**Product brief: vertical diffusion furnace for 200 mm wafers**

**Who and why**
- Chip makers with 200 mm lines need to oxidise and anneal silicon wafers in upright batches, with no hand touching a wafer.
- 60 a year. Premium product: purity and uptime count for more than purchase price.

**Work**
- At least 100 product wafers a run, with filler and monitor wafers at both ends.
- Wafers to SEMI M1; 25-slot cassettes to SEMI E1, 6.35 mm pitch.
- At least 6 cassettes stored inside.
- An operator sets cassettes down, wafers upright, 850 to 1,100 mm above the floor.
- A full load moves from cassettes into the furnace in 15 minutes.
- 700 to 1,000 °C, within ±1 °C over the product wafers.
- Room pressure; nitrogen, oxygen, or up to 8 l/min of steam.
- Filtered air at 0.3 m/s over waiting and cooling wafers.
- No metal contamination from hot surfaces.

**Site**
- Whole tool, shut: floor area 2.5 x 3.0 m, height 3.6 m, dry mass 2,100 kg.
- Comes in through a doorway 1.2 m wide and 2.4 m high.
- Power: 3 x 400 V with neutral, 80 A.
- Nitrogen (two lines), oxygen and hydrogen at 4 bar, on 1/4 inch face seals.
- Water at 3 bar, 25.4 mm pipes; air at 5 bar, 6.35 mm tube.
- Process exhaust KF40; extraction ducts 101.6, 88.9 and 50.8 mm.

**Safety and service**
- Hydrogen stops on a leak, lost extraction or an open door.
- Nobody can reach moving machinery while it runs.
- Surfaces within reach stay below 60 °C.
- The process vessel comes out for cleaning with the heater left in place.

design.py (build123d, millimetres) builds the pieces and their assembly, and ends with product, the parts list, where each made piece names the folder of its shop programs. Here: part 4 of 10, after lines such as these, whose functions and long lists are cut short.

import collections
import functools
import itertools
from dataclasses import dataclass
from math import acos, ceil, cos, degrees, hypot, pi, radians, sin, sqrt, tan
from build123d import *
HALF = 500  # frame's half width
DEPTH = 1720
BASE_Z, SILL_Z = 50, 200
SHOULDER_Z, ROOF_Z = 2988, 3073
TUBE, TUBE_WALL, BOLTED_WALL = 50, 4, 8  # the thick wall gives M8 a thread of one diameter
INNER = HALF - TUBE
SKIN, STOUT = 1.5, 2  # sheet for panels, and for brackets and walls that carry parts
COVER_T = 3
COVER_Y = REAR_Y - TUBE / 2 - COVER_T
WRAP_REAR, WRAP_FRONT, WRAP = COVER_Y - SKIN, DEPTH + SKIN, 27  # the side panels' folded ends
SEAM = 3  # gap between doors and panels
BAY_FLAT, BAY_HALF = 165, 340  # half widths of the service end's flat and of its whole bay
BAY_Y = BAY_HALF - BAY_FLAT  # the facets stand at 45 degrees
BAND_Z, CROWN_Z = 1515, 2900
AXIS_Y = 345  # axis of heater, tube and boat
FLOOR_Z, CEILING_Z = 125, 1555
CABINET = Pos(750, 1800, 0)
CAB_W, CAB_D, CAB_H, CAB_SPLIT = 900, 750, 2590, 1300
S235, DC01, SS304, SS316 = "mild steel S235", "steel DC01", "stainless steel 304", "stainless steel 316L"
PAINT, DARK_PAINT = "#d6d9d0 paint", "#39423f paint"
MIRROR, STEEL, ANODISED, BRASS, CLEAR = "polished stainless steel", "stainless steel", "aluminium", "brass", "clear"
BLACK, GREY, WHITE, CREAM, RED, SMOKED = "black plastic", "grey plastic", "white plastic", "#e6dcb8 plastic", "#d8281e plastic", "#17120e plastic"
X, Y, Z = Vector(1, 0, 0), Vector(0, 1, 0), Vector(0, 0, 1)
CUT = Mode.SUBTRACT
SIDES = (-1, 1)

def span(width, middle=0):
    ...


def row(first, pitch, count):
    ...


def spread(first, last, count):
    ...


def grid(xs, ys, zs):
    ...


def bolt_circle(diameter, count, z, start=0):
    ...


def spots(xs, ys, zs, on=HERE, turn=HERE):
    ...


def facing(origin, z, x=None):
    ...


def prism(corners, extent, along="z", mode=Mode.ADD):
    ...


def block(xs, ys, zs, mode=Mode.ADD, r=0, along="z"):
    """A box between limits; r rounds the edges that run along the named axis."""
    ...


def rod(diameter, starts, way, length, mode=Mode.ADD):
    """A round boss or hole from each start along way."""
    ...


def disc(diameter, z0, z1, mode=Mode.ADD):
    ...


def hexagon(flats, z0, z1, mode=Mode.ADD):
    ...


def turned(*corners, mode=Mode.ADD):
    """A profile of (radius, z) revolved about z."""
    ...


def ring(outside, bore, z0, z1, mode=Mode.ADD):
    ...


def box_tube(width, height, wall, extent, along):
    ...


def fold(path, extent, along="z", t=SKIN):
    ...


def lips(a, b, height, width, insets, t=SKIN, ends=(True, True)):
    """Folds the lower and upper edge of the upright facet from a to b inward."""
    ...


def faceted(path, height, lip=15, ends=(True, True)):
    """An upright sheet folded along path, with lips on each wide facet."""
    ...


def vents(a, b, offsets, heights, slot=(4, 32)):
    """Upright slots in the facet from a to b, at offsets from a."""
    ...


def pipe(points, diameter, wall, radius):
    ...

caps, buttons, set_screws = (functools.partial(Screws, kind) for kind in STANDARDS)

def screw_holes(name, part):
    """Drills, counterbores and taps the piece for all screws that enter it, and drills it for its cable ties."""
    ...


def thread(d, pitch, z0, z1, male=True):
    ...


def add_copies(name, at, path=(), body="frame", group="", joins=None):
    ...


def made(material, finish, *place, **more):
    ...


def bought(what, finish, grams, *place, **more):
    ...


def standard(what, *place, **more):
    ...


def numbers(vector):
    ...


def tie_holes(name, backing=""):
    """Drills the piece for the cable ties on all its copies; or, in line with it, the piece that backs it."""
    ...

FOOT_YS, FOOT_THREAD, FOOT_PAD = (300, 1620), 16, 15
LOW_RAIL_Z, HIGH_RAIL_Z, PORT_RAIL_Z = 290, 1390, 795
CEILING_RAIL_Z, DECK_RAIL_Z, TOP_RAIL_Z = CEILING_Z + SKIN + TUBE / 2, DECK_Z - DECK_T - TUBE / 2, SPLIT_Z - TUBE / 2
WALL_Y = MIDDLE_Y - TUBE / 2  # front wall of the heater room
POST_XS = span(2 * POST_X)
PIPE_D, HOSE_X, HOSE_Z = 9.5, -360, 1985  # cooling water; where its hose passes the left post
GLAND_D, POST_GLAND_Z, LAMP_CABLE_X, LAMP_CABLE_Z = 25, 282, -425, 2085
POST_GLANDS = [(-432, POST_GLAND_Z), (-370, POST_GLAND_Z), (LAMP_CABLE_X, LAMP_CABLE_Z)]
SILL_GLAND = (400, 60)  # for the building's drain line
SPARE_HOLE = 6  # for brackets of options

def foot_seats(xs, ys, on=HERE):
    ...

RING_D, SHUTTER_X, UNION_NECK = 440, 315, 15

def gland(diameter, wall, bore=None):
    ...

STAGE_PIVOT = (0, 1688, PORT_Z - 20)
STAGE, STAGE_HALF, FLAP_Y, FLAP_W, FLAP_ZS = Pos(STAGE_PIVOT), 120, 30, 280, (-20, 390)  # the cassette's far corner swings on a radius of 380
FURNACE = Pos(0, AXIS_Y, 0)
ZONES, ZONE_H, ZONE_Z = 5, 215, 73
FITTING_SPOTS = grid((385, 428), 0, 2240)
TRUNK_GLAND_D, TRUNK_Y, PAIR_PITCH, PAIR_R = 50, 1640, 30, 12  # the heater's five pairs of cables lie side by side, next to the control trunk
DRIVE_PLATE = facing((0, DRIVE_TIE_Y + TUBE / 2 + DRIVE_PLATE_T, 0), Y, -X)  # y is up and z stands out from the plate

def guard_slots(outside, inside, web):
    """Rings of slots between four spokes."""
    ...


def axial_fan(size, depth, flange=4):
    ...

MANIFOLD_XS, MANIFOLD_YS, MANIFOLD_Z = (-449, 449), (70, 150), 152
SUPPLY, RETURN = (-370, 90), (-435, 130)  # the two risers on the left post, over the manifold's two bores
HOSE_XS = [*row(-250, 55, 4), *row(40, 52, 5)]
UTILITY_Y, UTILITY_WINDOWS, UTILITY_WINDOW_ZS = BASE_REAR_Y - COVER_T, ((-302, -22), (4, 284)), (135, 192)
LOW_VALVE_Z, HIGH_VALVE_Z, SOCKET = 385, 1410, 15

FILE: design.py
@bought(
    "rubber water hose 14 x 8 with M12 x 1 nipple and a crimped-in end plug", "black rubber", 45, spots(HOSE_XS, MANIFOLD_YS[0], MANIFOLD_Z), Y * -120,
    threads=[{"male": True, "d": 12, "pitch": 1, "from": [0, 0, 0], "to": [0, 9, 0]}],
)
def make_service_hose():
    """A spare outlet of the feeding bore."""
    knee, tip = Vector(0, -115, 0), Vector(0, -190, -50)
    with BuildPart() as part:
        pipe([(0, 0, 0), tuple(knee), tuple(tip)], 14, 3, 70)
        rod(9, tip, (knee - tip).normalized(), 15)
        rod(12, (0, 0, 0), Y, 9)
        rod(8, (0, 0, 0), Y, 9, CUT)
    return part.part


@made(SS304, MIRROR, Pos(0, 0, SILL_Z), Z * 200, screws=buttons(4, 10, grid(POST_XS, (25, 180), SKIN), -Z, "Base side beam"))
def make_sill():
    half = [(HALF, UTILITY_Y), (HALF, WRAP_REAR - 1), (BAY_HALF + 2, WRAP_REAR - 1), (BAY_HALF + 2, BAY_Y)]
    with BuildPart() as part:
        prism(half + [(-x, y) for x, y in half[::-1]], (0, SKIN))
        rod(PIPE_D + 2.5, [(*SUPPLY, 0), (*RETURN, 0)], Z, SKIN, CUT)
        rod(GLAND_D, (*SILL_GLAND, 0), Z, SKIN, CUT)
        screw_holes("Sill", part)
    return part.part


@bought(
    "cable gland M25 with clamp nut", BLACK, 22,
    [facing((x, COVER_Y, z), -Y) for x, z in POST_GLANDS] + [Pos(*SILL_GLAND, SILL_Z + SKIN)], Z * 20,
    joins={"clamp": ["Left post cover", "Sill"]},
)
def make_cable_gland():
    with BuildPart() as part:
        gland(GLAND_D, COVER_T)
    return part.part


@bought("cable gland M12 with clamp nut", GREY, 6, [facing((x, COVER_Y, z), -Y) for x, _, z in FITTING_SPOTS], Z * 20, joins={"clamp": "Upper right cover"})
def make_probe_gland():
    with BuildPart() as part:
        gland(12, COVER_T)
    return part.part


# ---- Left post: water risers, their valves and cover ----

PIPE_COVER_ZS, PIPE_COVER_Y, PIPE_COVER_SCREW_X = (440, 1345), 70, -412
STRAP_ZS, STRAP_SCREW_ZS = (480, 1194), (492, 598, 1182)
COMPRESSION = {"crimp": ["Water stub", "Water riser"]}  # the ferrules of the compression fittings


def pipe_fitting(below=32):
    """Nuts and sockets for a pipe from below and one from above."""
    hexagon(17, -below, 32)
    disc(6, -below, 32, CUT)
    disc(PIPE_D, SOCKET, 32, CUT)
    disc(PIPE_D, -below, -SOCKET, CUT)


def ball_valve():
    block(span(30), span(30), span(40), r=5)
    rod(10, (0, -15, 0), -Y, 14)
    prism([(-6, -2), (-2, -6), (40, 36), (40, 48), (34, 48), (34, 40)], (-32, -29), "y")
    pipe_fitting()


@bought("brass ball valve, 9.5 compression ends", BRASS, 260, Pos(*SUPPLY, LOW_VALVE_Z), Z * 30, joins=COMPRESSION)
def make_supply_valve():
    with BuildPart() as part:
        ball_valve()
    return part.part


@bought("water flow switch 2 to 10 l/min, 9.5 compression ends", BRASS, 700, Pos(*RETURN, LOW_VALVE_Z), Z * 120, joins=COMPRESSION)
def make_flow_switch():
    with BuildPart() as part:
        block((-32, 14), span(32), (-95, 22), r=4)
        rod(20, (-10, -16, 0), -Y, 18)
        pipe_fitting(108)
    return part.part


@made(SS316, MIRROR, [Pos(*spot, LOW_VALVE_Z + SOCKET) for spot in (SUPPLY, RETURN)], Z * 30)
def make_water_riser():
    with BuildPart() as part:
        ring(PIPE_D, PIPE_D - 2, 0, HIGH_VALVE_Z - LOW_VALVE_Z - 2 * SOCKET)
    return part.part


add_copies("Supply valve", Pos(*SUPPLY, HIGH_VALVE_Z), Z * 30)  # throttles the burner's water


@bought(
    "bulkhead compression union 9.5, with clamp nut", STEEL, 80, [Pos(*RETURN, HIGH_VALVE_Z), FURNACE * Pos(HOSE_X, 0, CEILING_Z)],
    [[Z * 30], [Z * -200, X * 200]], joins=COMPRESSION | {"clamp": "Ceiling"},
)
def make_return_union():
    with BuildPart() as part:
        pipe_fitting()
        ring(20, UNION_NECK, 0, 32, CUT)
    return part.part


@made(DC01, PAINT, Pos(PIPE_COVER_SCREW_X, COVER_Y, 0), Z * 1190, joins={"weld": "Left post cover"})
def make_cover_strap():
    front = PIPE_COVER_Y + SKIN - COVER_Y
    with BuildPart() as part:
        fold([(-12, front), (14, front), (14, -2), (40, -2)], STRAP_ZS, t=STOUT)
        screw_holes("Cover strap", part)
    return part.part


@made(
    DC01, PAINT, Pos(0, 0, PIPE_COVER_ZS[0]), Y * -200,
    screws=buttons(4, 10, grid(PIPE_COVER_SCREW_X, PIPE_COVER_Y, [z - PIPE_COVER_ZS[0] for z in STRAP_SCREW_ZS]), Y, "Cover strap"),
)
def make_pipe_cover():
    with BuildPart() as part:
        fold([(-465, COVER_Y - 1), (-465, 125), (-432, PIPE_COVER_Y), (-355, PIPE_COVER_Y), (-355, 135)], (0, PIPE_COVER_ZS[1] - PIPE_COVER_ZS[0]))
        screw_holes("Pipe cover", part)
    return part.part


@made(DC01, PAINT, Pos(-406, COVER_Y, 1393), Y * -20, screws=buttons(4, 10, grid(16, -2, (70, 140)), Y, "Left post cover"))
def make_hose_bracket():
    """Guards the union; its slots take the hoses' ties."""
    with BuildPart() as part:
        fold([(-62, -117), (0, -117), (0, -2), (28, -2)], (0, 158), t=STOUT)
        vents((-62, -116), (0, -116), (16, 46), (18, 140), (5, 18))
        screw_holes("Hose bracket", part)
    return part.part


# ---- Service end: band, crown and shoulders ----

FLAT_LEFT, FLAT_RIGHT, BAY_LEFT, BAY_RIGHT = (-BAY_FLAT, 0), (BAY_FLAT, 0), (-BAY_HALF, BAY_Y), (BAY_HALF, BAY_Y)
JAMB_X = BAY_HALF - COVER_T
POST_COVERS = ["Left post cover", "Right post cover", "Upper left cover", "Upper right cover"]
BAND_RAIL, BAND_COVER_XS = 42, (-31, 51)
FACET_R = (BAY_FLAT + AXIS_Y) / sqrt(2)
VENT_PITCH = 8


def bay_path(front):
    corner = JAMB_X - BAY_FLAT
    return [(-JAMB_X, front), (-JAMB_X, corner), FLAT_LEFT, FLAT_RIGHT, (JAMB_X, corner), (JAMB_X, front)]


def jamb_screws(side, ys, zs, into):
    return buttons(3, 8, grid(side * BAY_HALF, ys, zs), X * -side, into, POST_COVERS)


CROWN_H, CROWN_VENT_ZS = ROOF_Z - CROWN_Z, (58, 100)

@made(DC01, PAINT, Pos(0, 0, CROWN_Z), Z * 250, screws=[jamb_screws(side, 197, (20, 68), "Crown") for side in SIDES])
def make_crown():
    with BuildPart() as part:
        faceted(bay_path(WALL_Y - 2), CROWN_H, 20, (False, True))
        for a, b in ((BAY_LEFT, FLAT_LEFT), (FLAT_RIGHT, BAY_RIGHT)):
            vents(a, b, row(28, VENT_PITCH, 25), CROWN_VENT_ZS)
        vents(FLAT_LEFT, FLAT_RIGHT, row(18, VENT_PITCH, 16) + row(240, VENT_PITCH, 10), CROWN_VENT_ZS)
        screw_holes("Crown", part)
    return part.part


@made(DC01, PAINT, Pos(10, 0, CROWN_Z + 4), Y * -40, joins={"weld": "Crown"})
def make_crown_strap():
    with BuildPart() as part:
        fold([(22, -16), (22, 0), (-22, 0), (-22, -16)], (0, CROWN_H - 8))
    return part.part


@made(DC01, PAINT, Pos(0, 0, ROOF_Z), Z * 30, joins={"weld": "Crown"})
def make_crown_lid():
    with BuildPart() as part:
        prism(bay_path(WALL_Y - 0.5), (0, SKIN))
    return part.part


# ---- Front panels ----

FRONT = Pos(0, DEPTH, 0) * Rot(0, 0, 180)  # y points into the machine
PANEL_SPLIT_Z, SCREEN_Z, SCREEN_SIZE, STOP_HOLE = 1400, 1560, (330, 250), 22
FRONT_STOP = (-330, 0, 1500)


def front_panel(zs):
    block(span(2 * INNER + 44), (-SKIN, 0), (zs[0] + 2 * SKIN, zs[1] - 2 * SKIN))
    fold([(15, zs[1]), (-SKIN, zs[1]), (-SKIN, zs[0]), (15, zs[0])], span(2 * INNER - 10), "x")


def front_screws(zs):
    return buttons(4, 10, grid(span(2 * INNER + 26), -SKIN, (zs[0] + 60, zs[1] - 60)), Y, "Front post")


HOOD_W, HOOD_H, HOOD_L, HOOD_Z = 330, 490, 400, 1065  # 25 or more clear of the swinging flap
CURTAIN_W, CURTAIN_H, CURTAIN_Y, CURTAIN_LEAD_Z = 16, 480, 15 - HOOD_L, 1290
CURTAIN_X, CURTAIN_Z = (HOOD_W - CURTAIN_W) / 2, HOOD_Z - CURTAIN_H / 2
LIP_TIE_XS = row(250, -150, 3)  # for the light curtain's leads
PORT_PANEL_ZS, OPERATOR_PANEL_ZS = (PORT_RAIL_Z - 30, PANEL_SPLIT_Z), (PANEL_SPLIT_Z + SEAM, TOP_RAIL_Z - TUBE / 2 - SEAM)


@made(DC01, PAINT, FRONT, Y * -40, screws=front_screws(PORT_PANEL_ZS), group="port")
def make_port_panel():
    with BuildPart() as part:
        front_panel(PORT_PANEL_ZS)
        block(span(FLAP_W + 2 * SEAM), (-SKIN, 0), (STAGE_PIVOT[2] - 40, STAGE_PIVOT[2] + FLAP_ZS[1] + 5), CUT, r=5, along="y")
        rod(14, grid(span(2 * CURTAIN_X), 0, CURTAIN_LEAD_Z), -Y, SKIN, CUT)
        rod(4, [(-x, 10, PANEL_SPLIT_Z) for x in LIP_TIE_XS], -Z, SKIN, CUT)
        screw_holes("Port panel", part)
    return part.part


@made(
    DC01, PAINT, [FRONT * Pos(0, 0, HOOD_Z) * Rot(0, turn, 0) for turn in (0, 180)], Y * -40, group="port",
    joins={"weld": ["Port panel", "Port hood"]},
)
def make_port_hood():
    """Two halves enclose the stage's swing, and hold the light curtain 385 from the flap and 440 from the loader (ISO 13855)"""
    (left, right), (foot, top) = span(HOOD_W), span(HOOD_H)
    with BuildPart() as part:
        fold([(left, foot), (left, top), (right + SKIN, top)], (-HOOD_L, -SKIN), "y")
        screw_holes("Port hood", part)
    return part.part


@bought(
    f"safety light curtain, one of a matched pair, {CURTAIN_H} high, 20 pitch, 24 V", "#e0b020 paint", 200,
    [FRONT * Pos(0, CURTAIN_Y, CURTAIN_Z) * Rot(0, 0, turn) * Pos(CURTAIN_X, 0, 0) for turn in (0, 180)], X * -40, group="port",
    screws=buttons(3, 8, grid(CURTAIN_W / 2 + SKIN, 0, (30, CURTAIN_H - 30)), -X, "Light curtain", "Port hood"),
)
def make_light_curtain():
    """Sender and receiver stop stage, loader and rack when a hand enters the hood; nothing of the machine crosses them, so they are never muted."""
    with BuildPart() as part:
        block(span(CURTAIN_W), span(24), (0, CURTAIN_H), r=2)
        block(span(2, -CURTAIN_W / 2), span(8), (5, CURTAIN_H - 5), CUT)
        screw_holes("Light curtain", part)
    return part.part


@made(DC01, PAINT, FRONT, Y * -40, screws=front_screws(OPERATOR_PANEL_ZS))
def make_operator_panel():
    with BuildPart() as part:
        front_panel(OPERATOR_PANEL_ZS)
        block(span(SCREEN_SIZE[0]), (-SKIN, 0), span(SCREEN_SIZE[1], SCREEN_Z), CUT)
        rod(STOP_HOLE, FRONT_STOP, -Y, SKIN, CUT)
        screw_holes("Operator panel", part)
    return part.part


@bought("touch screen 15 inch, 24 V 25 W, with panel clamp", BLACK, 3200, FRONT * Pos(0, -SKIN, SCREEN_Z), Y * -70, joins={"clamp": "Operator panel"})
def make_touch_screen():
    with BuildPart() as part:
        block(span(SCREEN_SIZE[0] + 36), (-5, 0), span(SCREEN_SIZE[1] + 36), r=6, along="y")
        block(span(SCREEN_SIZE[0]), (0, 42), span(SCREEN_SIZE[1]))
        block(span(304), (-5, -4), span(228), CUT)
    return part.part


# ---- Utility cabinet: gas face toward -y, control face toward +y ----

CAB_TUBE, CAB_BAR, CAB_WALL, CAB_BAR_WALL, CAB_FOOT, CAB_FOOT_PAD = 40, 20, 3, 2, 60, 25
GAS_WALL_Y, BAY_WALL_Y, BAY_X = 300, 350, 243
CAB_FLOOR_Z, CAB_FLOOR_T, DRAWER_Z = CAB_FOOT + CAB_TUBE, 8, 900
METER_RAIL_Z, CONTROL_RAIL_Z = 2385, 2147
MULLION_X = 556
CAB_XS, CAB_YS = span(CAB_W - CAB_TUBE, CAB_W / 2), span(CAB_D - CAB_TUBE, CAB_D / 2)
CAB_BAR_XS = span(CAB_W - CAB_BAR, CAB_W / 2)
CAB_RAIL_ZS = (CAB_FOOT + CAB_TUBE / 2, CAB_SPLIT - CAB_TUBE / 2)
CAB_BAR_ZS = (CAB_SPLIT + CAB_BAR / 2, CAB_H - CAB_BAR / 2)
WALL_RAIL_Y, DRAWER_RAIL_Z = GAS_WALL_Y + 2 + CAB_TUBE / 2, DRAWER_Z - 2 - CAB_TUBE / 2
CAB_INSIDE, JAMB_W = (CAB_TUBE + 2, CAB_W - CAB_TUBE - 2), 55
IN_FRAME = {"group": "cabinet frame"}
LADDER_Y, LADDER_XS, TRUNK_X, CHASE_XS = WALL_RAIL_Y + CAB_TUBE / 2 + STOUT, (88, 240), 50, (68, 740)  # cables rise behind the drawers
PAIR_XS, THYRISTOR_XS, THYRISTOR_IN_Z, THYRISTOR_OUT_ZS = row(105, PAIR_PITCH, ZONES), row(430, 88, ZONES), 180, row(660, PAIR_PITCH, ZONES)
LADDER_FOOT_Z = THYRISTOR_OUT_ZS[-1] + 20
BUS_WAY, POWER_FAN_WAY, GAS_GLAND, METER_GLAND = (820, 590), (738, 825), (750, 2500), (665, 2485)
ROOF_SENSOR, WINDING_HOLE, PAIR_HOLE = (520, 2555), 50, 32


@made(S235, PAINT, spots(CAB_XS, CAB_YS, CAB_FOOT, CABINET), Z * 50, **IN_FRAME)
def make_cabinet_post():
    with BuildPart() as part:
        box_tube(CAB_TUBE, CAB_TUBE, CAB_WALL, (0, CAB_SPLIT - CAB_FOOT), "z")
        screw_holes("Cabinet post", part)
    return part.part


@made(
    S235, PAINT, spots(CAB_XS, CAB_D / 2, (CAB_RAIL_ZS[0], DRAWER_RAIL_Z, CAB_RAIL_ZS[1]), CABINET), Z * 1300,
    joins={"weld": "Cabinet post"}, **IN_FRAME,
)
def make_cabinet_side_rail():
    with BuildPart() as part:
        box_tube(CAB_TUBE, CAB_TUBE, CAB_WALL, span(CAB_D - 2 * CAB_TUBE), "y")
    return part.part


@made(
    S235, PAINT,
    sorted(
        spots(CAB_W / 2, (*CAB_YS, WALL_RAIL_Y), CAB_RAIL_ZS, CABINET) + spots(CAB_W / 2, (CAB_YS[1], WALL_RAIL_Y), DRAWER_RAIL_Z, CABINET),
        key=lambda at: at.position.Z,
    ),
    Z * 1300,
    joins={"weld": ["Cabinet post", "Cabinet side rail"]}, **IN_FRAME,
)
def make_cabinet_rail():
    with BuildPart() as part:
        box_tube(CAB_TUBE, CAB_TUBE, CAB_WALL, span(CAB_W - 2 * CAB_TUBE), "x")
        screw_holes("Cabinet rail", part)
    return part.part


@made(S235, PAINT, CABINET * Pos(0, 0, CAB_FLOOR_Z), Y * 100, joins={"weld": "Cabinet rail"}, **IN_FRAME)
def make_transformer_floor():
    with BuildPart() as part:
        block(CAB_INSIDE, (GAS_WALL_Y + 6, CAB_D - 4), (0, CAB_FLOOR_T), r=5)
        rod(TRUNK_GLAND_D, (*SUPPLY_GLAND, 0), Z, CAB_FLOOR_T, CUT)
        screw_holes("Transformer floor", part)
    return part.part


@made(DC01, PAINT, CABINET * Pos(0, 0, DRAWER_Z), Y * -100, joins={"weld": "Cabinet rail"}, **IN_FRAME)
def make_drawer_shelf():
    with BuildPart() as part:
        block(CAB_INSIDE, (GAS_WALL_Y + 6, CAB_D - 2), (-2, 0))
        block(span(CAB_BAR + 8, MULLION_X), (GAS_WALL_Y + 60, CAB_D), (-2, 0), CUT)
        block(CHASE_XS, (LADDER_Y - 8, LADDER_Y + 50), (-2, 0), CUT, r=5)
        screw_holes("Drawer shelf", part)
    return part.part


@made(S235, PAINT, CABINET * Pos(MULLION_X, CAB_YS[1], DRAWER_Z - 2), Y * 60, joins={"weld": "Cabinet rail"}, **IN_FRAME)
def make_drawer_mullion():
    with BuildPart() as part:
        box_tube(CAB_BAR, CAB_TUBE, CAB_BAR_WALL, (0, CAB_SPLIT - CAB_TUBE - DRAWER_Z + 2), "z")
    return part.part


@made(S235, PAINT, spots(CAB_XS, CAB_YS, CAB_FOOT, CABINET), Z * -30, joins={"weld": "Cabinet post"}, **IN_FRAME)
def make_cabinet_foot_pad():
    with BuildPart() as part:
        block(span(CAB_TUBE), span(CAB_TUBE), (-CAB_FOOT_PAD, 0))
        disc(FOOT_THREAD, -CAB_FOOT_PAD, 0, CUT)
    return part.part


@made(S235, PAINT, spots(CAB_BAR_XS, CAB_YS, CAB_SPLIT, CABINET), Z * 50, joins={"weld": "Cabinet post"}, **IN_FRAME)
def make_cabinet_upright():
    with BuildPart() as part:
        box_tube(CAB_BAR, CAB_TUBE, CAB_BAR_WALL, (0, CAB_H - CAB_SPLIT), "z")
        screw_holes("Cabinet upright", part)
    return part.part


@made(
    S235, PAINT,
    [CABINET * Pos(CAB_W / 2, y, z) for y, rail in zip(CAB_YS, (METER_RAIL_Z, CONTROL_RAIL_Z)) for z in (CAB_BAR_ZS[0], rail, CAB_BAR_ZS[1])],
    Z * 1350,
    joins={"weld": "Cabinet upright"}, **IN_FRAME,
)
def make_cabinet_bar():
    with BuildPart() as part:
        box_tube(CAB_TUBE, CAB_BAR, CAB_BAR_WALL, span(CAB_W - 2 * CAB_BAR), "x")
        screw_holes("Cabinet bar", part)
    return part.part


BAY_ZS = (CAB_SPLIT + CAB_BAR, CONTROL_RAIL_Z - CAB_BAR / 2)


@made(S235, PAINT, spots((BAY_X - CAB_BAR / 2, 160), CAB_YS[1], BAY_ZS[0], CABINET), Y * 60, joins={"weld": "Cabinet bar"}, **IN_FRAME)
def make_door_mullion():
    with BuildPart() as part:
        box_tube(CAB_BAR, CAB_TUBE, CAB_BAR_WALL, (0, BAY_ZS[1] - BAY_ZS[0]), "z")
        screw_holes("Door mullion", part)
    return part.part


TUBE_GUARD_Y = 61


@made(DC01, PAINT, CABINET * Pos(CAB_TUBE, 0, 800), Y * -70, joins={"weld": "Cabinet post"}, **IN_FRAME)
def make_tube_guard():
    with BuildPart() as part:
        fold([(290, TUBE_GUARD_Y), (0, TUBE_GUARD_Y), (0, 8)], (0, 30), t=STOUT)
    return part.part


@made(DC01, PAINT, spots((-SKIN, CAB_W), 0, CAB_FOOT, CABINET), Y * -800, joins={"weld": ["Cabinet post"]}, **IN_FRAME)
def make_cabinet_lower_side():
    with BuildPart() as part:
        block((0, SKIN), (2, CAB_D - 2), (0, CAB_SPLIT - CAB_FOOT - 1))
    return part.part


@made(DC01, PAINT, spots((-SKIN, CAB_W), 0, CAB_SPLIT + 1, CABINET), Y * -800, joins={"weld": "Cabinet upright"}, **IN_FRAME)
def make_cabinet_upper_side():
    with BuildPart() as part:
        block((0, SKIN), (2, CAB_D - 2), (0, CAB_H - CAB_SPLIT - 1))
    return part.part


@made(
    DC01, PAINT, [CABINET * Pos(x, GAS_WALL_Y - STOUT / 2, 0) * Rot(0, 0, turn) for x, turn in ((0, 0), (CAB_W, 180))], [X * 100, Z * 2600],
    joins={"weld": "Cabinet lower side"}, **IN_FRAME,
)
def make_wall_jamb():
    """Laps the gas wall's edge where the side rails keep that from the side sheet"""
    with BuildPart() as part:
        block((0, JAMB_W), span(STOUT), (CAB_FLOOR_Z + 0.5, CAB_SPLIT - CAB_TUBE - 0.5))
        block((0, CAB_TUBE + 0.5), span(STOUT), span(CAB_TUBE + 1, DRAWER_RAIL_Z), CUT)
    return part.part


add_copies("Levelling foot", foot_seats(CAB_XS, CAB_YS, CABINET), Z * -70, **IN_FRAME)
CAB_SCREW_XS = span(700, CAB_W / 2)


@made(SS304, MIRROR, CABINET * Pos(0, GAS_WALL_Y, 0), Z * 2600, screws=buttons(4, 10, grid(CAB_SCREW_XS, 0, CAB_RAIL_ZS), Y, "Cabinet rail"))
def make_gas_wall():
    """Parts the gas side from the electrics; its flanges are sealed to side sheets and roof with a bead of silicone."""
    left, right = span(CAB_W - 1, CAB_W / 2)
    with BuildPart() as part:
        block(CAB_INSIDE, (0, STOUT), (CAB_FOOT + 5, CAB_SPLIT + 1))
        fold([(22, CAB_H), (0, CAB_H), (0, CAB_SPLIT + 1)], (left + 3 * STOUT, right - 3 * STOUT), "x", STOUT)
        fold([(left, 18), (left, 0), (right, 0), (right, 18)], (CAB_SPLIT + 1, CAB_H - 3 * STOUT), t=STOUT)
        rod(WINDING_HOLE + 8, grid(THYRISTOR_XS, 0, THYRISTOR_IN_Z), Y, STOUT, CUT)
        rod(PAIR_HOLE + 8, [(x, 0, z) for x, z in zip(THYRISTOR_XS, THYRISTOR_OUT_ZS)], Y, STOUT, CUT)
        rod(GLAND_D, [(x, 0, z) for x, z in (BUS_WAY, POWER_FAN_WAY, METER_GLAND, ROOF_SENSOR, (AIR_X, PILOT_Z))], Y, STOUT, CUT)
        rod(TRUNK_GLAND_D, (GAS_GLAND[0], 0, GAS_GLAND[1]), Y, STOUT, CUT)
        screw_holes("Gas wall", part)
    return part.part


@made("PC V0", GREY, CABINET * Pos(0, GAS_WALL_Y + STOUT, 0), Y * 500, joins={"glue": "Gas wall"})
def make_bushing_plate():
    """Its holes keep the heater's cables 4 off the wall's cut edges"""
    left, right, low, high = THYRISTOR_XS[0] - 35, THYRISTOR_XS[-1] + 35, THYRISTOR_OUT_ZS[0] - 12, THYRISTOR_OUT_ZS[-1] + 12
    foot, top = span(70, THYRISTOR_IN_Z)
    corners = [(left, foot), (right, foot), (right, top), (left + 30, top), (left + 30, low - 20), (right, high - 30), (right, high + 30), (left, low + 30)]
    with BuildPart() as part:
        prism([(*corner, 5) for corner in corners], (0, 3), "y")
        rod(WINDING_HOLE, grid(THYRISTOR_XS, 0, THYRISTOR_IN_Z), Y, 3, CUT)
        rod(PAIR_HOLE, [(x, 0, z) for x, z in zip(THYRISTOR_XS, THYRISTOR_OUT_ZS)], Y, 3, CUT)
    return part.part


@made(DC01, PAINT, CABINET * Pos(0, LADDER_Y, 0), [Y * 25, Z * 1900], joins={"weld": "Cabinet rail"})
def make_cable_ladder():
    """Carries the heater's cables up to the roof."""
    with BuildPart() as part:
        fold([(0, LADDER_FOOT_Z), (0, CAB_H - 50), (GAS_WALL_Y + STOUT - LADDER_Y, CAB_H - 50)], LADDER_XS, "x", STOUT)
        for x, z in zip(THYRISTOR_XS, THYRISTOR_OUT_ZS):  # a step for each pair
            block((LADDER_XS[0], x - 50), (-STOUT, 0), (z - 14, LADDER_FOOT_Z))
        tie_holes("Cable ladder")
    return part.part


@bought(
    "three-phase heater transformer 40 kVA, 400 V to five windings of 48 V", "#4b4238 paint", 215000, CABINET * Pos(520, 525, CAB_FLOOR_Z + CAB_FLOOR_T),
    Z * 100,
    screws=caps(8, 30, grid(span(440), span(290), 6), -Z, "Transformer floor"),
)
def make_transformer():
    with BuildPart() as part:
        for x in span(440):
            block(span(60, x), span(320), (0, 6))
        for zs in ((6, 110), (420, 520)):
            block(span(580), span(130), zs)
        for x in spread(-200, 200, 3):
            block(span(185, x), span(230), (110, 420), r=45)
        block((-130, 290), (-75, -65), (50, 105))  # terminal boards
        block(span(160, -100), span(60), (520, 535))
        for x in span(500):  # lifting lugs
            block(span(56, x), span(10), (500, 570), r=20, along="y")
            rod(26, (x, -5, 542), Y, 10, CUT)
        screw_holes("Transformer", part)
    return part.part


MAINS_PANEL, MAINS_PANEL_Z, MAIN_BREAKER_X, CONTACTOR_X, MAINS_Z, SUPPLY_GLAND = CABINET * Pos(0, CAB_D, 0), 650, 660, 420, 765, (815, 675)
CONTACTOR_XS = row(CONTACTOR_X, -140, 2)
TAP_FUSE_X, TAP_FUSE_Z, TAP_FUSE_SIZE = 700, 685, (72, 40)


@made(
    DC01, PAINT, MAINS_PANEL, Y * 30, group="mains panel",
    screws=buttons(5, 10, grid(CAB_XS, STOUT, (MAINS_PANEL_Z + 25, DRAWER_Z - 60)), -Y, "Cabinet post"),
)
def make_mains_panel():
    with BuildPart() as part:
        block((6, CAB_W - 6), (0, STOUT), (MAINS_PANEL_Z, DRAWER_Z - 12), r=3, along="y")
        block(span(150, MAIN_BREAKER_X), (0, STOUT), span(80, MAINS_Z), CUT)
        block(span(TAP_FUSE_SIZE[0], TAP_FUSE_X), (0, STOUT), span(TAP_FUSE_SIZE[1], TAP_FUSE_Z), CUT)
        screw_holes("Mains panel", part)
    return part.part


@bought(
    "lockable main circuit breaker and isolator, 4 pole 400 V 70 A", BLACK, 1500, MAINS_PANEL * Pos(MAIN_BREAKER_X, 0, MAINS_Z), Y * -80,
    group="mains panel", screws=buttons(4, 10, grid(span(166), STOUT, 0), -Y, "Main breaker", "Mains panel"),
)
def make_main_breaker():
    with BuildPart() as part:
        block(span(180), (-75, 0), span(100))
        block(span(148), (0, 4), span(78))
        block(span(30), (4, 22), span(16))
        screw_holes("Main breaker", part)
    return part.part


@bought(
    "fuse holder 400 V, three fuses 10 x 38 gG 16 A and a neutral link, with panel clamp", GREY, 240, MAINS_PANEL * Pos(TAP_FUSE_X, 0, TAP_FUSE_Z), Y * 80,
    group="mains panel", joins={"clamp": "Mains panel"},
)
def make_tap_fuses():
    """Protect the 4 mm2 wires to the branch breakers"""
    width, height = TAP_FUSE_SIZE
    with BuildPart() as part:
        block(span(width), (-66, STOUT), span(height))
        block(span(width + 6), (STOUT, 5), span(height + 6))
        for x in spread(-27, 27, 4):
            block(span(14, x), (5, 11), span(30))
    return part.part


@bought(
    "heater contactor, 3 pole 400 V 80 A, coil 24 V, with mirror contact and a 16 A auxiliary contact", GREY, 1350,
    [MAINS_PANEL * facing((x, 0, MAINS_Z), -Y, X) for x in CONTACTOR_XS], Z * 50,
    group="mains panel", screws=buttons(4, 10, grid(0, span(124), 4), -Z, "Mains panel"),
)
def make_contactor():
    """Two in series."""
    with BuildPart() as part:
        block(span(75), span(136), (0, 4))
        block(span(75), span(110), (4, 90))
        block(span(75), span(60), (90, 120))
        screw_holes("Contactor", part)
    return part.part


# Two drawers on the control face: breakers on the left, temperature control on the right.

DRAWERS = {"breaker drawer": (712, 270), "control drawer": (294, 470)}  # middle and width of each tray
DRAWER_L, DRAWER_H, DRAWER_TOP, DRAWER_TRAVEL, RUNNER_H = 300, 270, 1215, 240, 13
DRAWER_SEATS = [CABINET * Pos(x, CAB_D, DRAWER_Z + RUNNER_H) for x, _ in DRAWERS.values()]
RUNNER_SEATS = [seat * Pos(x, 0, -RUNNER_H) for seat, (_, width) in zip(DRAWER_SEATS, DRAWERS.values()) for x in span(width - 70)]
RUNNER = "telescopic drawer slide 290, with stops and hold-in detent"
BREAKER_XS, BREAKER_Z, BUZZER_X = row(-46, 39, 4), 205, -81
INTERLOCK_AT, BOARD_T, STANDOFF_H = (90, -200, 0), 1.6, 10
INTERLOCK_BOARD = DRAWER_SEATS[1] * Pos(INTERLOCK_AT)
INTERLOCK_SIZE = (190, 100)
INTERLOCK_HOLES = grid(span(INTERLOCK_SIZE[0] - 10), span(INTERLOCK_SIZE[1] - 10), 0)
INTERLOCK_PLUGS = {
    "J1": (-45, -40, "+24V 0V STOP_A STOP_B DOORS_A DOORS_B WATER EXHAUST LEAK TUBE".split()),
    "J2": (58, 40, ["+24V", "0V", "TEMP"]),
    "J3": (-56, 40, ["+24V", "0V", "FLAME_OK", "RATIO_OK", "+24V", "0V"]),
    "J4": (15, -40, "ENABLE_A ENABLE_B HEAT_A HEAT_B GAS_A GAS_B H2_A H2_B 0V".split()),
}
CONTROL_WINDOWS = [((39, 108), (200, 273)), ((52, 98), (103, 152)), ((-170, -68), (70, 215))]


@bought(RUNNER, "zinc steel", 420, RUNNER_SEATS, Y * 100, screws=buttons(4, 10, grid(22, (50 - DRAWER_L, -70), 2), -Z, "Drawer shelf"))
def make_runner_rail():
    with BuildPart() as part:
        block(span(32), (8 - DRAWER_L, -2), (0, 11))
        block((16, 28), (8 - DRAWER_L, -2), (0, 2))
        block(span(26.1), (10 - DRAWER_L, -2), (2.95, 8.05), CUT)
        block(span(18.1), (10 - DRAWER_L, -2), (8, 11), CUT)
        screw_holes("Runner rail", part)
    return part.part


@bought(
    RUNNER, "zinc steel", 330, RUNNER_SEATS, (), list(DRAWERS),
    screws=buttons(4, 10, grid(0, (30 - DRAWER_L, -30), RUNNER_H + SKIN), -Z, "Runner bar", ["Breaker tray", "Control tray"]),
)
def make_runner_bar():
    with BuildPart() as part:
        block(span(26), (10 - DRAWER_L, -2), (3, 8))
        block(span(18), (10 - DRAWER_L, -2), (8, RUNNER_H))
        screw_holes("Runner bar", part)
    return part.part


def drawer_tray(name, height):
    left, right = span(DRAWERS[name][1])
    fold([(left, height), (left, 0), (right, 0), (right, height)], (-DRAWER_L, 0), "y")


def drawer_front(name):
    block(span(DRAWERS[name][1] + 36), (0, 2), (-10, DRAWER_TOP - DRAWER_Z - RUNNER_H), r=2, along="y")
    for x, _, z in grid(span(DRAWERS[name][1] + 20), 0, (20, 280)):
        block(span(10, x), (0, 2), span(6.5, z), CUT, r=3, along="y")


def knockout(xs, zs):
    """A plate in a drawer's front, slit round and left on a web at each corner."""
    for z in zs:
        block((xs[0] + 4, xs[1] - 4), (0, 2), span(1.6, z), CUT)
    for x in xs:
        block(span(1.6, x), (0, 2), (zs[0] + 4, zs[1] - 4), CUT)


@made(DC01, PAINT, DRAWER_SEATS[0], Z * 20, "breaker drawer", group="breaker drawer")
def make_breaker_tray():
    with BuildPart() as part:
        drawer_tray("breaker drawer", DRAWER_H - 80)
        screw_holes("Breaker tray", part)
    return part.part


@made(DC01, PAINT, DRAWER_SEATS[0], Y * 20, "breaker drawer", group="breaker drawer", joins={"weld": "Breaker tray"})
def make_breaker_front():
    with BuildPart() as part:
        drawer_front("breaker drawer")
        vents((0, 1), (1, 1), BREAKER_XS, [BREAKER_Z], (20, 24))
        knockout(span(218), span(84, BREAKER_Z))
        rod(4, grid(span(204), 0, span(70, BREAKER_Z)), Y, 2, CUT)
        knockout(span(196), (40, 135))  # the opening for an instrument stays blanked, as mains lie behind it
        rod(STOP_HOLE, (BUZZER_X, 0, BREAKER_Z), Y, 2, CUT)
        screw_holes("Breaker front", part)
    return part.part


@bought(
    "circuit breaker 230 V 10 A, finger-safe cage terminals, with panel clamp", WHITE, 45, spots(BREAKER_XS, 0, BREAKER_Z, DRAWER_SEATS[0]), Y * 70, "breaker drawer",
    group="breaker drawer",
    joins={"clamp": "Breaker front"},
)
def make_branch_breaker():
    with BuildPart() as part:
        block(span(20), (-50, 2), span(24))
        block(span(23), (2, 4), span(27))
        block(span(9), (4, 14), (1, 8))
    return part.part


@bought(
    "panel buzzer 22, 24 V, with panel clamp", BLACK, 18, DRAWER_SEATS[0] * facing((BUZZER_X, 2, BREAKER_Z), Y), Z * 40, "breaker drawer", group="breaker drawer",
    joins={"clamp": "Breaker front"},
)
def make_buzzer():
    with BuildPart() as part:
        disc(STOP_HOLE, -28, 0)
        disc(28, 0, 6)
        disc(4, 3, 6, CUT)
    return part.part


@made(DC01, PAINT, DRAWER_SEATS[1], Z * 20, "control drawer", group="control drawer")
def make_control_tray():
    with BuildPart() as part:
        drawer_tray("control drawer", DRAWER_H)
        rod(4.2, [tuple(Vector(INTERLOCK_AT) + hole) for hole in INTERLOCK_HOLES], Z, SKIN, CUT)
        screw_holes("Control tray", part)
    return part.part


@made(DC01, PAINT, DRAWER_SEATS[1], Y * 20, "control drawer", group="control drawer", joins={"weld": "Control tray"})
def make_control_front():
    with BuildPart() as part:
        drawer_front("control drawer")
        for xs, zs in CONTROL_WINDOWS:
            block(xs, (0, 2), zs, CUT)
    return part.part


def panel_instrument(window, depth):
    (x0, x1), (z0, z1) = window
    block((x0, x1), (-depth, 2), (z0, z1))
    block((x0 - 2, x1 + 2), (2, 5), (z0 - 2, z1 + 2))
    block((x0 + 5, x1 - 5), (4, 5), ((z0 + z1) / 2, z1 - 5), CUT)


IN_CONTROL_FRONT = {"body": "control drawer", "group": "control drawer", "joins": {"clamp": "Control front"}}


@bought("over-temperature cut-out, five channels, with panel clamp", BLACK, 350, DRAWER_SEATS[1], Y * 130, **IN_CONTROL_FRONT)
def make_temperature_limiter():
    with BuildPart() as part:
        panel_instrument(CONTROL_WINDOWS[0], 100)
    return part.part


@bought(
    "burner controller 48 x 48 with flame safeguard, thermocouple input and ratio trip, with panel clamp", GREY, 160, DRAWER_SEATS[1], Y * 130,
    **IN_CONTROL_FRONT,
)
def make_burner_controller():
    """Gives FLAME_OK for 3 s when hydrogen is called and the igniter is over 750 C, and after that only while it sees the flame.
    Gives RATIO_OK while the flow controllers measure 3 l/min of oxygen or more, and no more than 1.8 times as much hydrogen."""
    with BuildPart() as part:
        panel_instrument(CONTROL_WINDOWS[1], 90)
    return part.part


@bought("five-loop temperature controller, with panel clamp", BLACK, 2200, DRAWER_SEATS[1], Y * 300, **IN_CONTROL_FRONT)
def make_zone_controller():
    with BuildPart() as part:
        panel_instrument(CONTROL_WINDOWS[2], 110)
    return part.part


@standard(
    "STANDOFF M3x10", [INTERLOCK_BOARD * Pos(hole) for hole in INTERLOCK_HOLES], Z * -20, "control drawer", group="control drawer",
    joins={"press": "Control tray"},
)
def make_standoff():
    with BuildPart() as part:
        ring(4.2, 3, 0, STANDOFF_H)
    return part.part


@made(
    "FR4", "green", INTERLOCK_BOARD * Pos(0, 0, STANDOFF_H), Z * 300, "control drawer", group="control drawer",
    screws=buttons(3, 8, [(x, y, BOARD_T) for x, y, _ in INTERLOCK_HOLES], -Z, ()),
)
def make_interlock_board():
    """Two chains of relays that permit drives, heat, gas and hydrogen"""
    with BuildPart() as part:
        block(span(INTERLOCK_SIZE[0]), span(INTERLOCK_SIZE[1]), (0, BOARD_T))
        screw_holes("Interlock board", part)
    return part.part


# The bay behind the dark door.

SOCKET_PITCH, SOCKET_Z = 138, 2042
SOCKET_XS = row(326, SOCKET_PITCH, 3)
BAY_RIGHT_X, BAY_FRONT_Y = CAB_W - CAB_BAR, CAB_D - 8


@made(DC01, PAINT, CABINET * Pos(0, 0, BAY_ZS[0] + SKIN), Z * 20, group="bay", joins={"weld": ["Door mullion", "Cabinet upright"]})
def make_control_bay():
    with BuildPart() as part:
        fold(
            [(BAY_X, BAY_FRONT_Y), (BAY_X, BAY_WALL_Y), (BAY_RIGHT_X, BAY_WALL_Y), (BAY_RIGHT_X, BAY_FRONT_Y)], (0, BAY_ZS[1] - BAY_ZS[0] - 2 * SKIN)
        )
        rod(SPARE_HOLE, grid(span(84, SOCKET_XS[-1] + SOCKET_PITCH), BAY_WALL_Y, span(38, SOCKET_Z - BAY_ZS[0] - SKIN)), Y, SKIN, CUT)
        screw_holes("Control bay", part)
    return part.part


@made(DC01, PAINT, spots(0, 0, (BAY_ZS[0], BAY_ZS[1] - SKIN), CABINET), Y * 450, group="bay", joins={"weld": "Control bay"})
def make_bay_shelf():
    with BuildPart() as part:
        block((BAY_X, BAY_RIGHT_X), (BAY_WALL_Y, BAY_FRONT_Y), (0, SKIN), r=3)
        block((BAY_X - 20, BAY_X + 140), (BAY_WALL_Y - 20, BAY_WALL_Y + 200), (0, SKIN), CUT, r=20)  # cable way
        screw_holes("Bay shelf", part)
    return part.part


@bought(
    "twin mains socket, surface mounted, 125 V 15 A", CREAM, 110, [CABINET * facing((x, BAY_WALL_Y + SKIN, SOCKET_Z), Y, X) for x in SOCKET_XS], Z * 40,
    screws=buttons(3, 8, [(0, 0, 3)], -Z, "Control bay", sunk=25),
)
def make_twin_socket():
    with BuildPart() as part:
        block(span(97), span(48), (0, 28), r=4)
        with Locations(*grid((-30, -17, 17, 30), 4, 28), *grid((-23.5, 23.5), -11, 28)):
            Box(3, 8, 16, mode=CUT)
        screw_holes("Twin socket", part)
    return part.part


@bought(
    "enclosed service transformer 230 to 115 V 400 VA, with a 2 A primary fuse and a 10 mA RCBO on its earthed secondary", GREY, 5200,
    CABINET * Pos(790, 640, BAY_ZS[1]), [Z * 25, Y * 220], screws=buttons(3, 8, grid(span(140), 0, 3), -Z, "Bay shelf"),
)
def make_socket_transformer():
    """Feeds the three flat-blade sockets"""
    with BuildPart() as part:
        block(span(156), span(100), (0, 3), r=4)
        block(span(120), span(110), (3, 125), r=4)
        block(span(36), (55, 62), span(45, 80))
        screw_holes("Socket transformer", part)
    return part.part


@bought(
    "barrier terminal strip, 12 ways, with cover", GREY, 190,
    [CABINET * facing((BAY_X + SKIN, 560, z), X, Z) for z in (2055, 1915, 1420)], Y * -100,
    screws=buttons(3, 8, grid(span(124), 0, 3), -Z, "Control bay"),
)
def make_barrier_strip():
    with BuildPart() as part:
        block(span(134), span(60), (0, 3))
        block(span(114), span(90), (3, 24))
        with Locations(*grid(spread(-52, 52, 12), 0, 24)):
            Box(7, 90, 10, mode=CUT)
        screw_holes("Barrier strip", part)
    return part.part


@bought(
    "safety relay block 24 V: four two-channel circuits, each of two force-guided relays with cross-check and feedback input", BLACK, 520,
    CABINET * facing((BAY_X + SKIN, 600, 1690), X, Y), X * 70, screws=buttons(3, 8, grid(0, span(226), 3), -Z, "Control bay"),
)
def make_relay_block():
    """Heat, drives, gas and hydrogen. Nothing above 24 V comes to it."""
    with BuildPart() as part:
        block(span(54), span(238), (0, 3))
        for y in spread(-90, 90, 4):
            block(span(54), span(30, y), (3, 24))
            for relay in span(14, y):
                block(span(40), span(13, relay), (24, 48))
        block((8, 27), (-138, -108), (0, 16))  # socket of the door's ribbon
        screw_holes("Relay block", part)
    return part.part


# Control gear on rails: two on the furnace's drive plate, one behind the cabinet's head panel


def din_rail(length):
    """EN 60715 top-hat rail 35 x 7.5 along x."""
    prism(
        [(y * side, z) for side in SIDES for y, z in ((12.5, 1), (12.5, 7.5), (17.5, 7.5), (17.5, 6.5), (13.5, 6.5), (13.5, 0))[::-side]],
        span(length), "x",
    )


def din_unit(width, height, depth, ways):
    """A housing that clips on the rail, with a row of terminals above and below."""
    block(span(width), span(height), (3, depth - 18))
    block(span(width), span(height - 36), (depth - 18, depth))
    block(span(width), span(35.2), (6.4, 7.5), CUT)
    block(span(width), span(33.8), (3, 6.4), CUT)
    rod(4, grid(row((width / ways - width) / 2, width / ways, ways), span(height - 18), depth - 18), -Z, 4, CUT)


STRIP_RAIL, MOTION_RAIL = spots(0, (2750, 2550), 0, DRIVE_PLATE)
HEAD_RAIL = CABINET * facing((500, GAS_WALL_Y + STOUT, 2350), Y, -X)
STRIP_PITCH = 6.2
ON_RAIL = {"path": Z * 30, "joins": {"snap": "Control rail"}}


@bought(
    "DIN rail 35 x 7.5 x 720", "zinc steel", 250, [STRIP_RAIL, MOTION_RAIL, HEAD_RAIL], Z * 20,
    screws=buttons(4, 10, grid((-350, 240), 0, 1), -Z, ["Drive plate", "Gas wall"]),
)
def make_control_rail():
    with BuildPart() as part:
        din_rail(720)
        screw_holes("Control rail", part)
    return part.part


@bought(
    "DIN rail power supply 24 V 10 A, four outputs with electronic fuses of 1 to 4 A", ANODISED, 900,
    [STRIP_RAIL * Pos(310, 0, 0), HEAD_RAIL * Pos(-328, 0, 0)], **ON_RAIL,
)
def make_power_supply():
    with BuildPart() as part:
        din_unit(60, 125, 125, 4)
    return part.part


@bought("motion controller with 64 inputs and outputs and two safety inputs, 24 V", BLACK, 1100, MOTION_RAIL * Pos(150, 0, 0), **ON_RAIL)
def make_motion_controller():
    with BuildPart() as part:
        din_unit(300, 100, 85, 48)
    return part.part


@bought("safety relay 24 V, two force-guided contacts 6 A", "#e0b020 plastic", 180, MOTION_RAIL * Pos(325, 0, 0), **ON_RAIL)
def make_safety_relay():
    """Cuts the reach motor, the loader's actuator and the coils of the air valves."""
    with BuildPart() as part:
        din_unit(22.5, 100, 85, 3)
    return part.part


@bought("air valve island, two 5/3 closed-centre stations and a vacuum ejector, 24 V", ANODISED, 520, MOTION_RAIL * Pos(-200, 0, 0), **ON_RAIL)
def make_air_valves():
    with BuildPart() as part:
        din_unit(96, 100, 70, 6)
    return part.part


@bought("process sequencer with analogue inputs and outputs, 24 V", BLACK, 800, HEAD_RAIL * Pos(-215, 0, 0), **ON_RAIL)
def make_sequencer():
    with BuildPart() as part:
        din_unit(160, 100, 85, 32)
    return part.part


@bought("terminal strip, two decks of 30 ways of 4 mm2", GREY, 330, spots((140, -60, -260), 0, 0, STRIP_RAIL) + spots((-37, 155), 0, 0, HEAD_RAIL), **ON_RAIL)
def make_rail_terminals():
    with BuildPart() as part:
        din_unit(30 * STRIP_PITCH, 60, 48, 30)
    return part.part


# The gas face: power box, inlet shelf and supply tubes

POWER_XS, POWER_TOP, POWER_Y = (374, 841), 944, 4
POWER_H = POWER_TOP - CAB_FLOOR_Z - 2
FAN_RECESS_XS, FAN_RECESS_Z, FAN_X, FAN_ZS, FAN_Y = (679, 832), 617, 735, row(680, 98, 3), 42
GAS_SHELF_Z, SUPPLY_Y, PILOT_Y = 307, TUBE_GUARD_Y - 6, 160
GAS_D, GAS_WALL, GAS_BEND = 6.35, 0.9, 20  # tube 1/4 x 0.035 inch
AIR_X, SUPPLY_XS, STICK_XS = 86, (109, 137, 160), row(300, 130, 3)  # nitrogen, oxygen, hydrogen
BORE_H, PART_L, PILOT_Z, CONTROLLER_Z = 12.7, 124, 1640, 1980
STICK_Y = GAS_WALL_Y - BORE_H
REGULATOR_LEVELS, VALVE_LEVELS, LOCKOUT_LEVEL = (2, 2, 3), (1, 1, 2), 4  # places ahead of each stick's flow controller
ON_GAS_WALL = CABINET * facing((0, GAS_WALL_Y, 0), -Y, X)  # y is up and z stands out from the wall
VENT_DUCT, VENT_DUCT_D, TAPPING_Z = (795, 110), 88.9, 1110
PURGE_INLET_X, PURGE_Y, REGULATOR_X, REGULATOR_Z, PORT_L = 325, 188, 270, 850, 50
PURGE_VALVE_X, PURGE_VALVE_Z, PURGE_OUTLET_X = 370, 1080, 640


@bought(
    "thyristor power unit 48 V 175 A with heat sink and 160 A gR fuse", ANODISED, 3600, spots(THYRISTOR_XS, 420, 0, ON_GAS_WALL), Z * 320,
    screws=buttons(4, 10, grid(0, span(244), 4), -Z, "Gas wall"),
)
def make_thyristor_unit():
    with BuildPart() as part:
        block(span(80), span(260), (0, 4))
        block(span(80), span(226), (4, 190))
        with Locations(*grid(spread(-30, 30, 6), 0, 55)):
            Box(7, 226, 85, mode=CUT)
        screw_holes("Thyristor unit", part)
    return part.part


@made(
    DC01, PAINT, CABINET * Pos(0, 0, POWER_TOP - POWER_H), Z * 20, group="power box",
    screws=buttons(4, 10, grid(POWER_XS[0] + 12, POWER_Y, spread(20, POWER_H - 20, 3)), Y, "Power box lid"),
)
def make_power_box():
    left, right = POWER_XS
    with BuildPart() as part:
        fold([(left, POWER_Y), (right, POWER_Y), (right, GAS_WALL_Y - 5)], (0, POWER_H))
        block(FAN_RECESS_XS, (0, 10), (FAN_RECESS_Z - POWER_TOP + POWER_H, POWER_TOP), CUT)
        screw_holes("Power box", part)
    return part.part


@made(DC01, PAINT, CABINET, Z * 400, group="power box", joins={"weld": "Power box"})
def make_fan_plate():
    with BuildPart() as part:
        fold([(FAN_Y, POWER_TOP), (FAN_Y, FAN_RECESS_Z), (POWER_Y + SKIN, FAN_RECESS_Z)], (FAN_RECESS_XS[0] - 12, FAN_RECESS_XS[1] + 5), "x")
        rod(86, grid(FAN_X, FAN_Y, FAN_ZS), Y, SKIN, CUT)
        screw_holes("Fan plate", part)
    return part.part


@made(
    SS304, MIRROR, CABINET * Pos(0, 0, POWER_TOP), X * -60, group="power box", joins={"weld": "Power box"},
    screws=buttons(4, 10, grid(POWER_XS[0] - 14, GAS_WALL_Y - SKIN, (-580, -120)), Y, "Gas wall"),
)
def make_power_box_lid():
    """Lid and left wall are one polished sheet."""
    left, right, front, back = *POWER_XS, POWER_Y + SKIN, GAS_WALL_Y - SKIN
    with BuildPart() as part:
        fold([(left - 26, back), (left, back), (left, front), (left + 24, front)], (-POWER_H, -3 * SKIN))
        fold([(right, SKIN), (left, SKIN), (left, -3 * SKIN)], (front + 3 * SKIN, back - 2 * SKIN), "y")
        block((left + 4 * SKIN, right), (POWER_Y, GAS_WALL_Y - 1), (0, SKIN))
        screw_holes("Power box lid", part)
    return part.part


@bought(
    "axial fan 92 x 25, 230 V 12 W, with finger guard", BLACK, 200, [CABINET * facing((FAN_X, FAN_Y, z), -Y, X) for z in FAN_ZS], Z * 60,
    screws=buttons(3, 8, bolt_circle(116.7, 2, 4, 45), -Z, "Fan plate"),
)
def make_power_fan():
    with BuildPart() as part:
        disc(92, 25, 26.5)
        extrude(Pos(0, 0, 25) * guard_slots(86, 42, 1), 1.5, dir=Z, mode=CUT)
        axial_fan(92, 25)
        screw_holes("Power fan", part)
    return part.part


STOP_BOX, STOP_BOX_W, STOP_BOX_H, STOP_X = CABINET * Pos(755, 12, POWER_TOP + SKIN), 168, 110, -22


@made(DC01, PAINT, STOP_BOX, Y * -70, screws=buttons(3, 8, grid(span(120), 22, SKIN), -Z, "Power box lid"))
def make_stop_box():
    left, right = span(STOP_BOX_W)
    with BuildPart() as part:
        fold([(left, 45), (left, 0), (right, 0), (right, 45)], (3 * SKIN, STOP_BOX_H - 2 * SKIN))
        lips((left, 0), (right, 0), STOP_BOX_H, 45, (3 * SKIN, 3 * SKIN), ends=(True, False))
        rod(STOP_HOLE, (STOP_X, 0, STOP_BOX_H / 2), Y, SKIN, CUT)
        screw_holes("Stop box", part)
    return part.part


@bought(
    "emergency stop button 40, two break contacts, with panel clamp", RED, 40,
    [STOP_BOX * facing((STOP_X, 0, STOP_BOX_H / 2), -Y), FRONT * Pos(0, -SKIN, 0) * facing(FRONT_STOP, -Y)], Z * 60,
    joins={"clamp": ["Stop box", "Operator panel"]},
)
def make_stop_button():
    with BuildPart() as part:
        turned((0, -38), (STOP_HOLE / 2, -38), (STOP_HOLE / 2, 0), (15, 0), (15, 14), (20, 14), (20, 26, 6), (0, 26))
    return part.part


SHELF_XS = (CAB_TUBE, POWER_XS[0] - 30)
AIR_SPOT, INLET_SPOTS = (AIR_X, SUPPLY_Y, GAS_SHELF_Z), [*grid(SUPPLY_XS, SUPPLY_Y, GAS_SHELF_Z), (PURGE_INLET_X, PURGE_Y, GAS_SHELF_Z)]
SITE_WAYS, SPARE_WAYS = grid((250, 290), SUPPLY_Y, GAS_SHELF_Z), [(205, SUPPLY_Y, GAS_SHELF_Z), *grid((225, 270), 120, GAS_SHELF_Z)]

@made(DC01, PAINT, CABINET, Y * -320, screws=buttons(4, 10, grid(span(200, 200), GAS_WALL_Y - 2, GAS_SHELF_Z + 16), Y, "Gas wall"))
def make_inlet_shelf():
    with BuildPart() as part:
        fold(
            [(GAS_WALL_Y - 2, GAS_SHELF_Z + 30), (GAS_WALL_Y - 2, GAS_SHELF_Z), (POWER_Y, GAS_SHELF_Z), (POWER_Y, CAB_FLOOR_Z)],
            (SHELF_XS[0] + 2, SHELF_XS[1]), "x", STOUT,
        )
        block((SHELF_XS[0] + 40, SHELF_XS[1] - 40), (0, 10), (CAB_FLOOR_Z + 20, GAS_SHELF_Z - 22), CUT, r=5, along="y")
        block((0, JAMB_W + 2), (GAS_WALL_Y - 10, GAS_WALL_Y), span(80, GAS_SHELF_Z), CUT)
        rod(15, [AIR_SPOT, *INLET_SPOTS], -Z, 2, CUT)
        rod(20, SITE_WAYS + SPARE_WAYS, -Z, 2, CUT)
        screw_holes("Inlet shelf", part)
    return part.part


@made(DC01, PAINT, CABINET * Pos(0, SUPPLY_Y + 20, GAS_SHELF_Z), Y * -150, joins={"weld": "Inlet shelf"})
def make_tube_shield():
    with BuildPart() as part:
        fold([(0, 345), (0, 0), (40, 0)], (62, 176), "x")
    return part.part


FACE_THREAD, FACE_THREAD_ZS, FACE_PORT_L, GLAND_L, WELD_SOCKET = (14.29, 1.411), (-4.8, -15.7), 22, 20, 7
NUT_DEPTH, TUBE_STOP = 12, GLAND_L - WELD_SOCKET  # from the bead to the nut's mouth, and to the tube's end


def face_seal_male():
    """Face seal 1/4 male (9/16-18), pointing up, with its bead on z = 0 and two flats for the spanner."""
    r, (nose, root) = FACE_THREAD[0] / 2, FACE_THREAD_ZS
    with BuildPart() as part:
        turned((2.3, -0.4), (3.5, -0.4), (3.925, 0), (4.35, -0.4), (6.1, -0.4), (6.1, nose), (r, nose), (r, root), (2.3, root))
        ring(15, 4.6, -FACE_PORT_L, root)
        for side in SIDES:
            block(span(2, side * 7.5), span(15), (-FACE_PORT_L, root), CUT)
    return part.part


def face_seal_threads(seats, zs=FACE_THREAD_ZS, male=True):
    return [thread(*FACE_THREAD, 0, 0, male) | {key: numbers((seat * Pos(0, 0, z)).position) for key, z in zip(("from", "to"), zs)} for seat in seats]


def face_seal_female():
    """Gland, gasket and nut, as they stand on the male."""
    with BuildPart() as part:
        hexagon(19.05, -NUT_DEPTH, 8.6)
        disc(9, 8.6, GLAND_L)
        disc(FACE_THREAD[0], -NUT_DEPTH, 0, CUT)
        disc(4.6, 0, GLAND_L, CUT)
    return part.part


def nut_threads(seats):
    return face_seal_threads(seats, (0, -NUT_DEPTH), male=False)


FACE_SEAL_MALE, FACE_SEAL_FEMALE = face_seal_male(), face_seal_female()
SHORT_INLET, LONG_INLET = (facing((0, 0, -drop), -Z, X) for drop in (28, 78))  # neighbours are staggered, so that a spanner reaches each nut


def face_seal_bulkhead(port):
    """The face seal hangs under the sheet, the welding socket stands above it."""
    neck = port.position.Z + FACE_PORT_L
    hexagon(19, 0, 8)
    turned((0, neck), (4, neck), (4, -5), (7.5, -5), (7.5, 0), (6, 0), (6, 24), (0, 24))
    add(port * FACE_SEAL_MALE)
    disc(4.6, neck, 24, CUT)
    disc(GAS_D, 16, 24, CUT)


def gas_inlet(what, grams, at, port):
    return bought(
        f"{what} with check valve, face seal 1/4 male to 6.35 socket weld, 316L, with clamp nut", STEEL, grams, [CABINET * Pos(spot) for spot in at], Z * 90,
        joins={"clamp": "Inlet shelf"}, threads=face_seal_threads([port]), material=SS316,
    )


@gas_inlet("bulkhead fitting", 55, INLET_SPOTS[1::2], SHORT_INLET)
def make_gas_inlet():
    with BuildPart() as part:
        face_seal_bulkhead(SHORT_INLET)
    return part.part
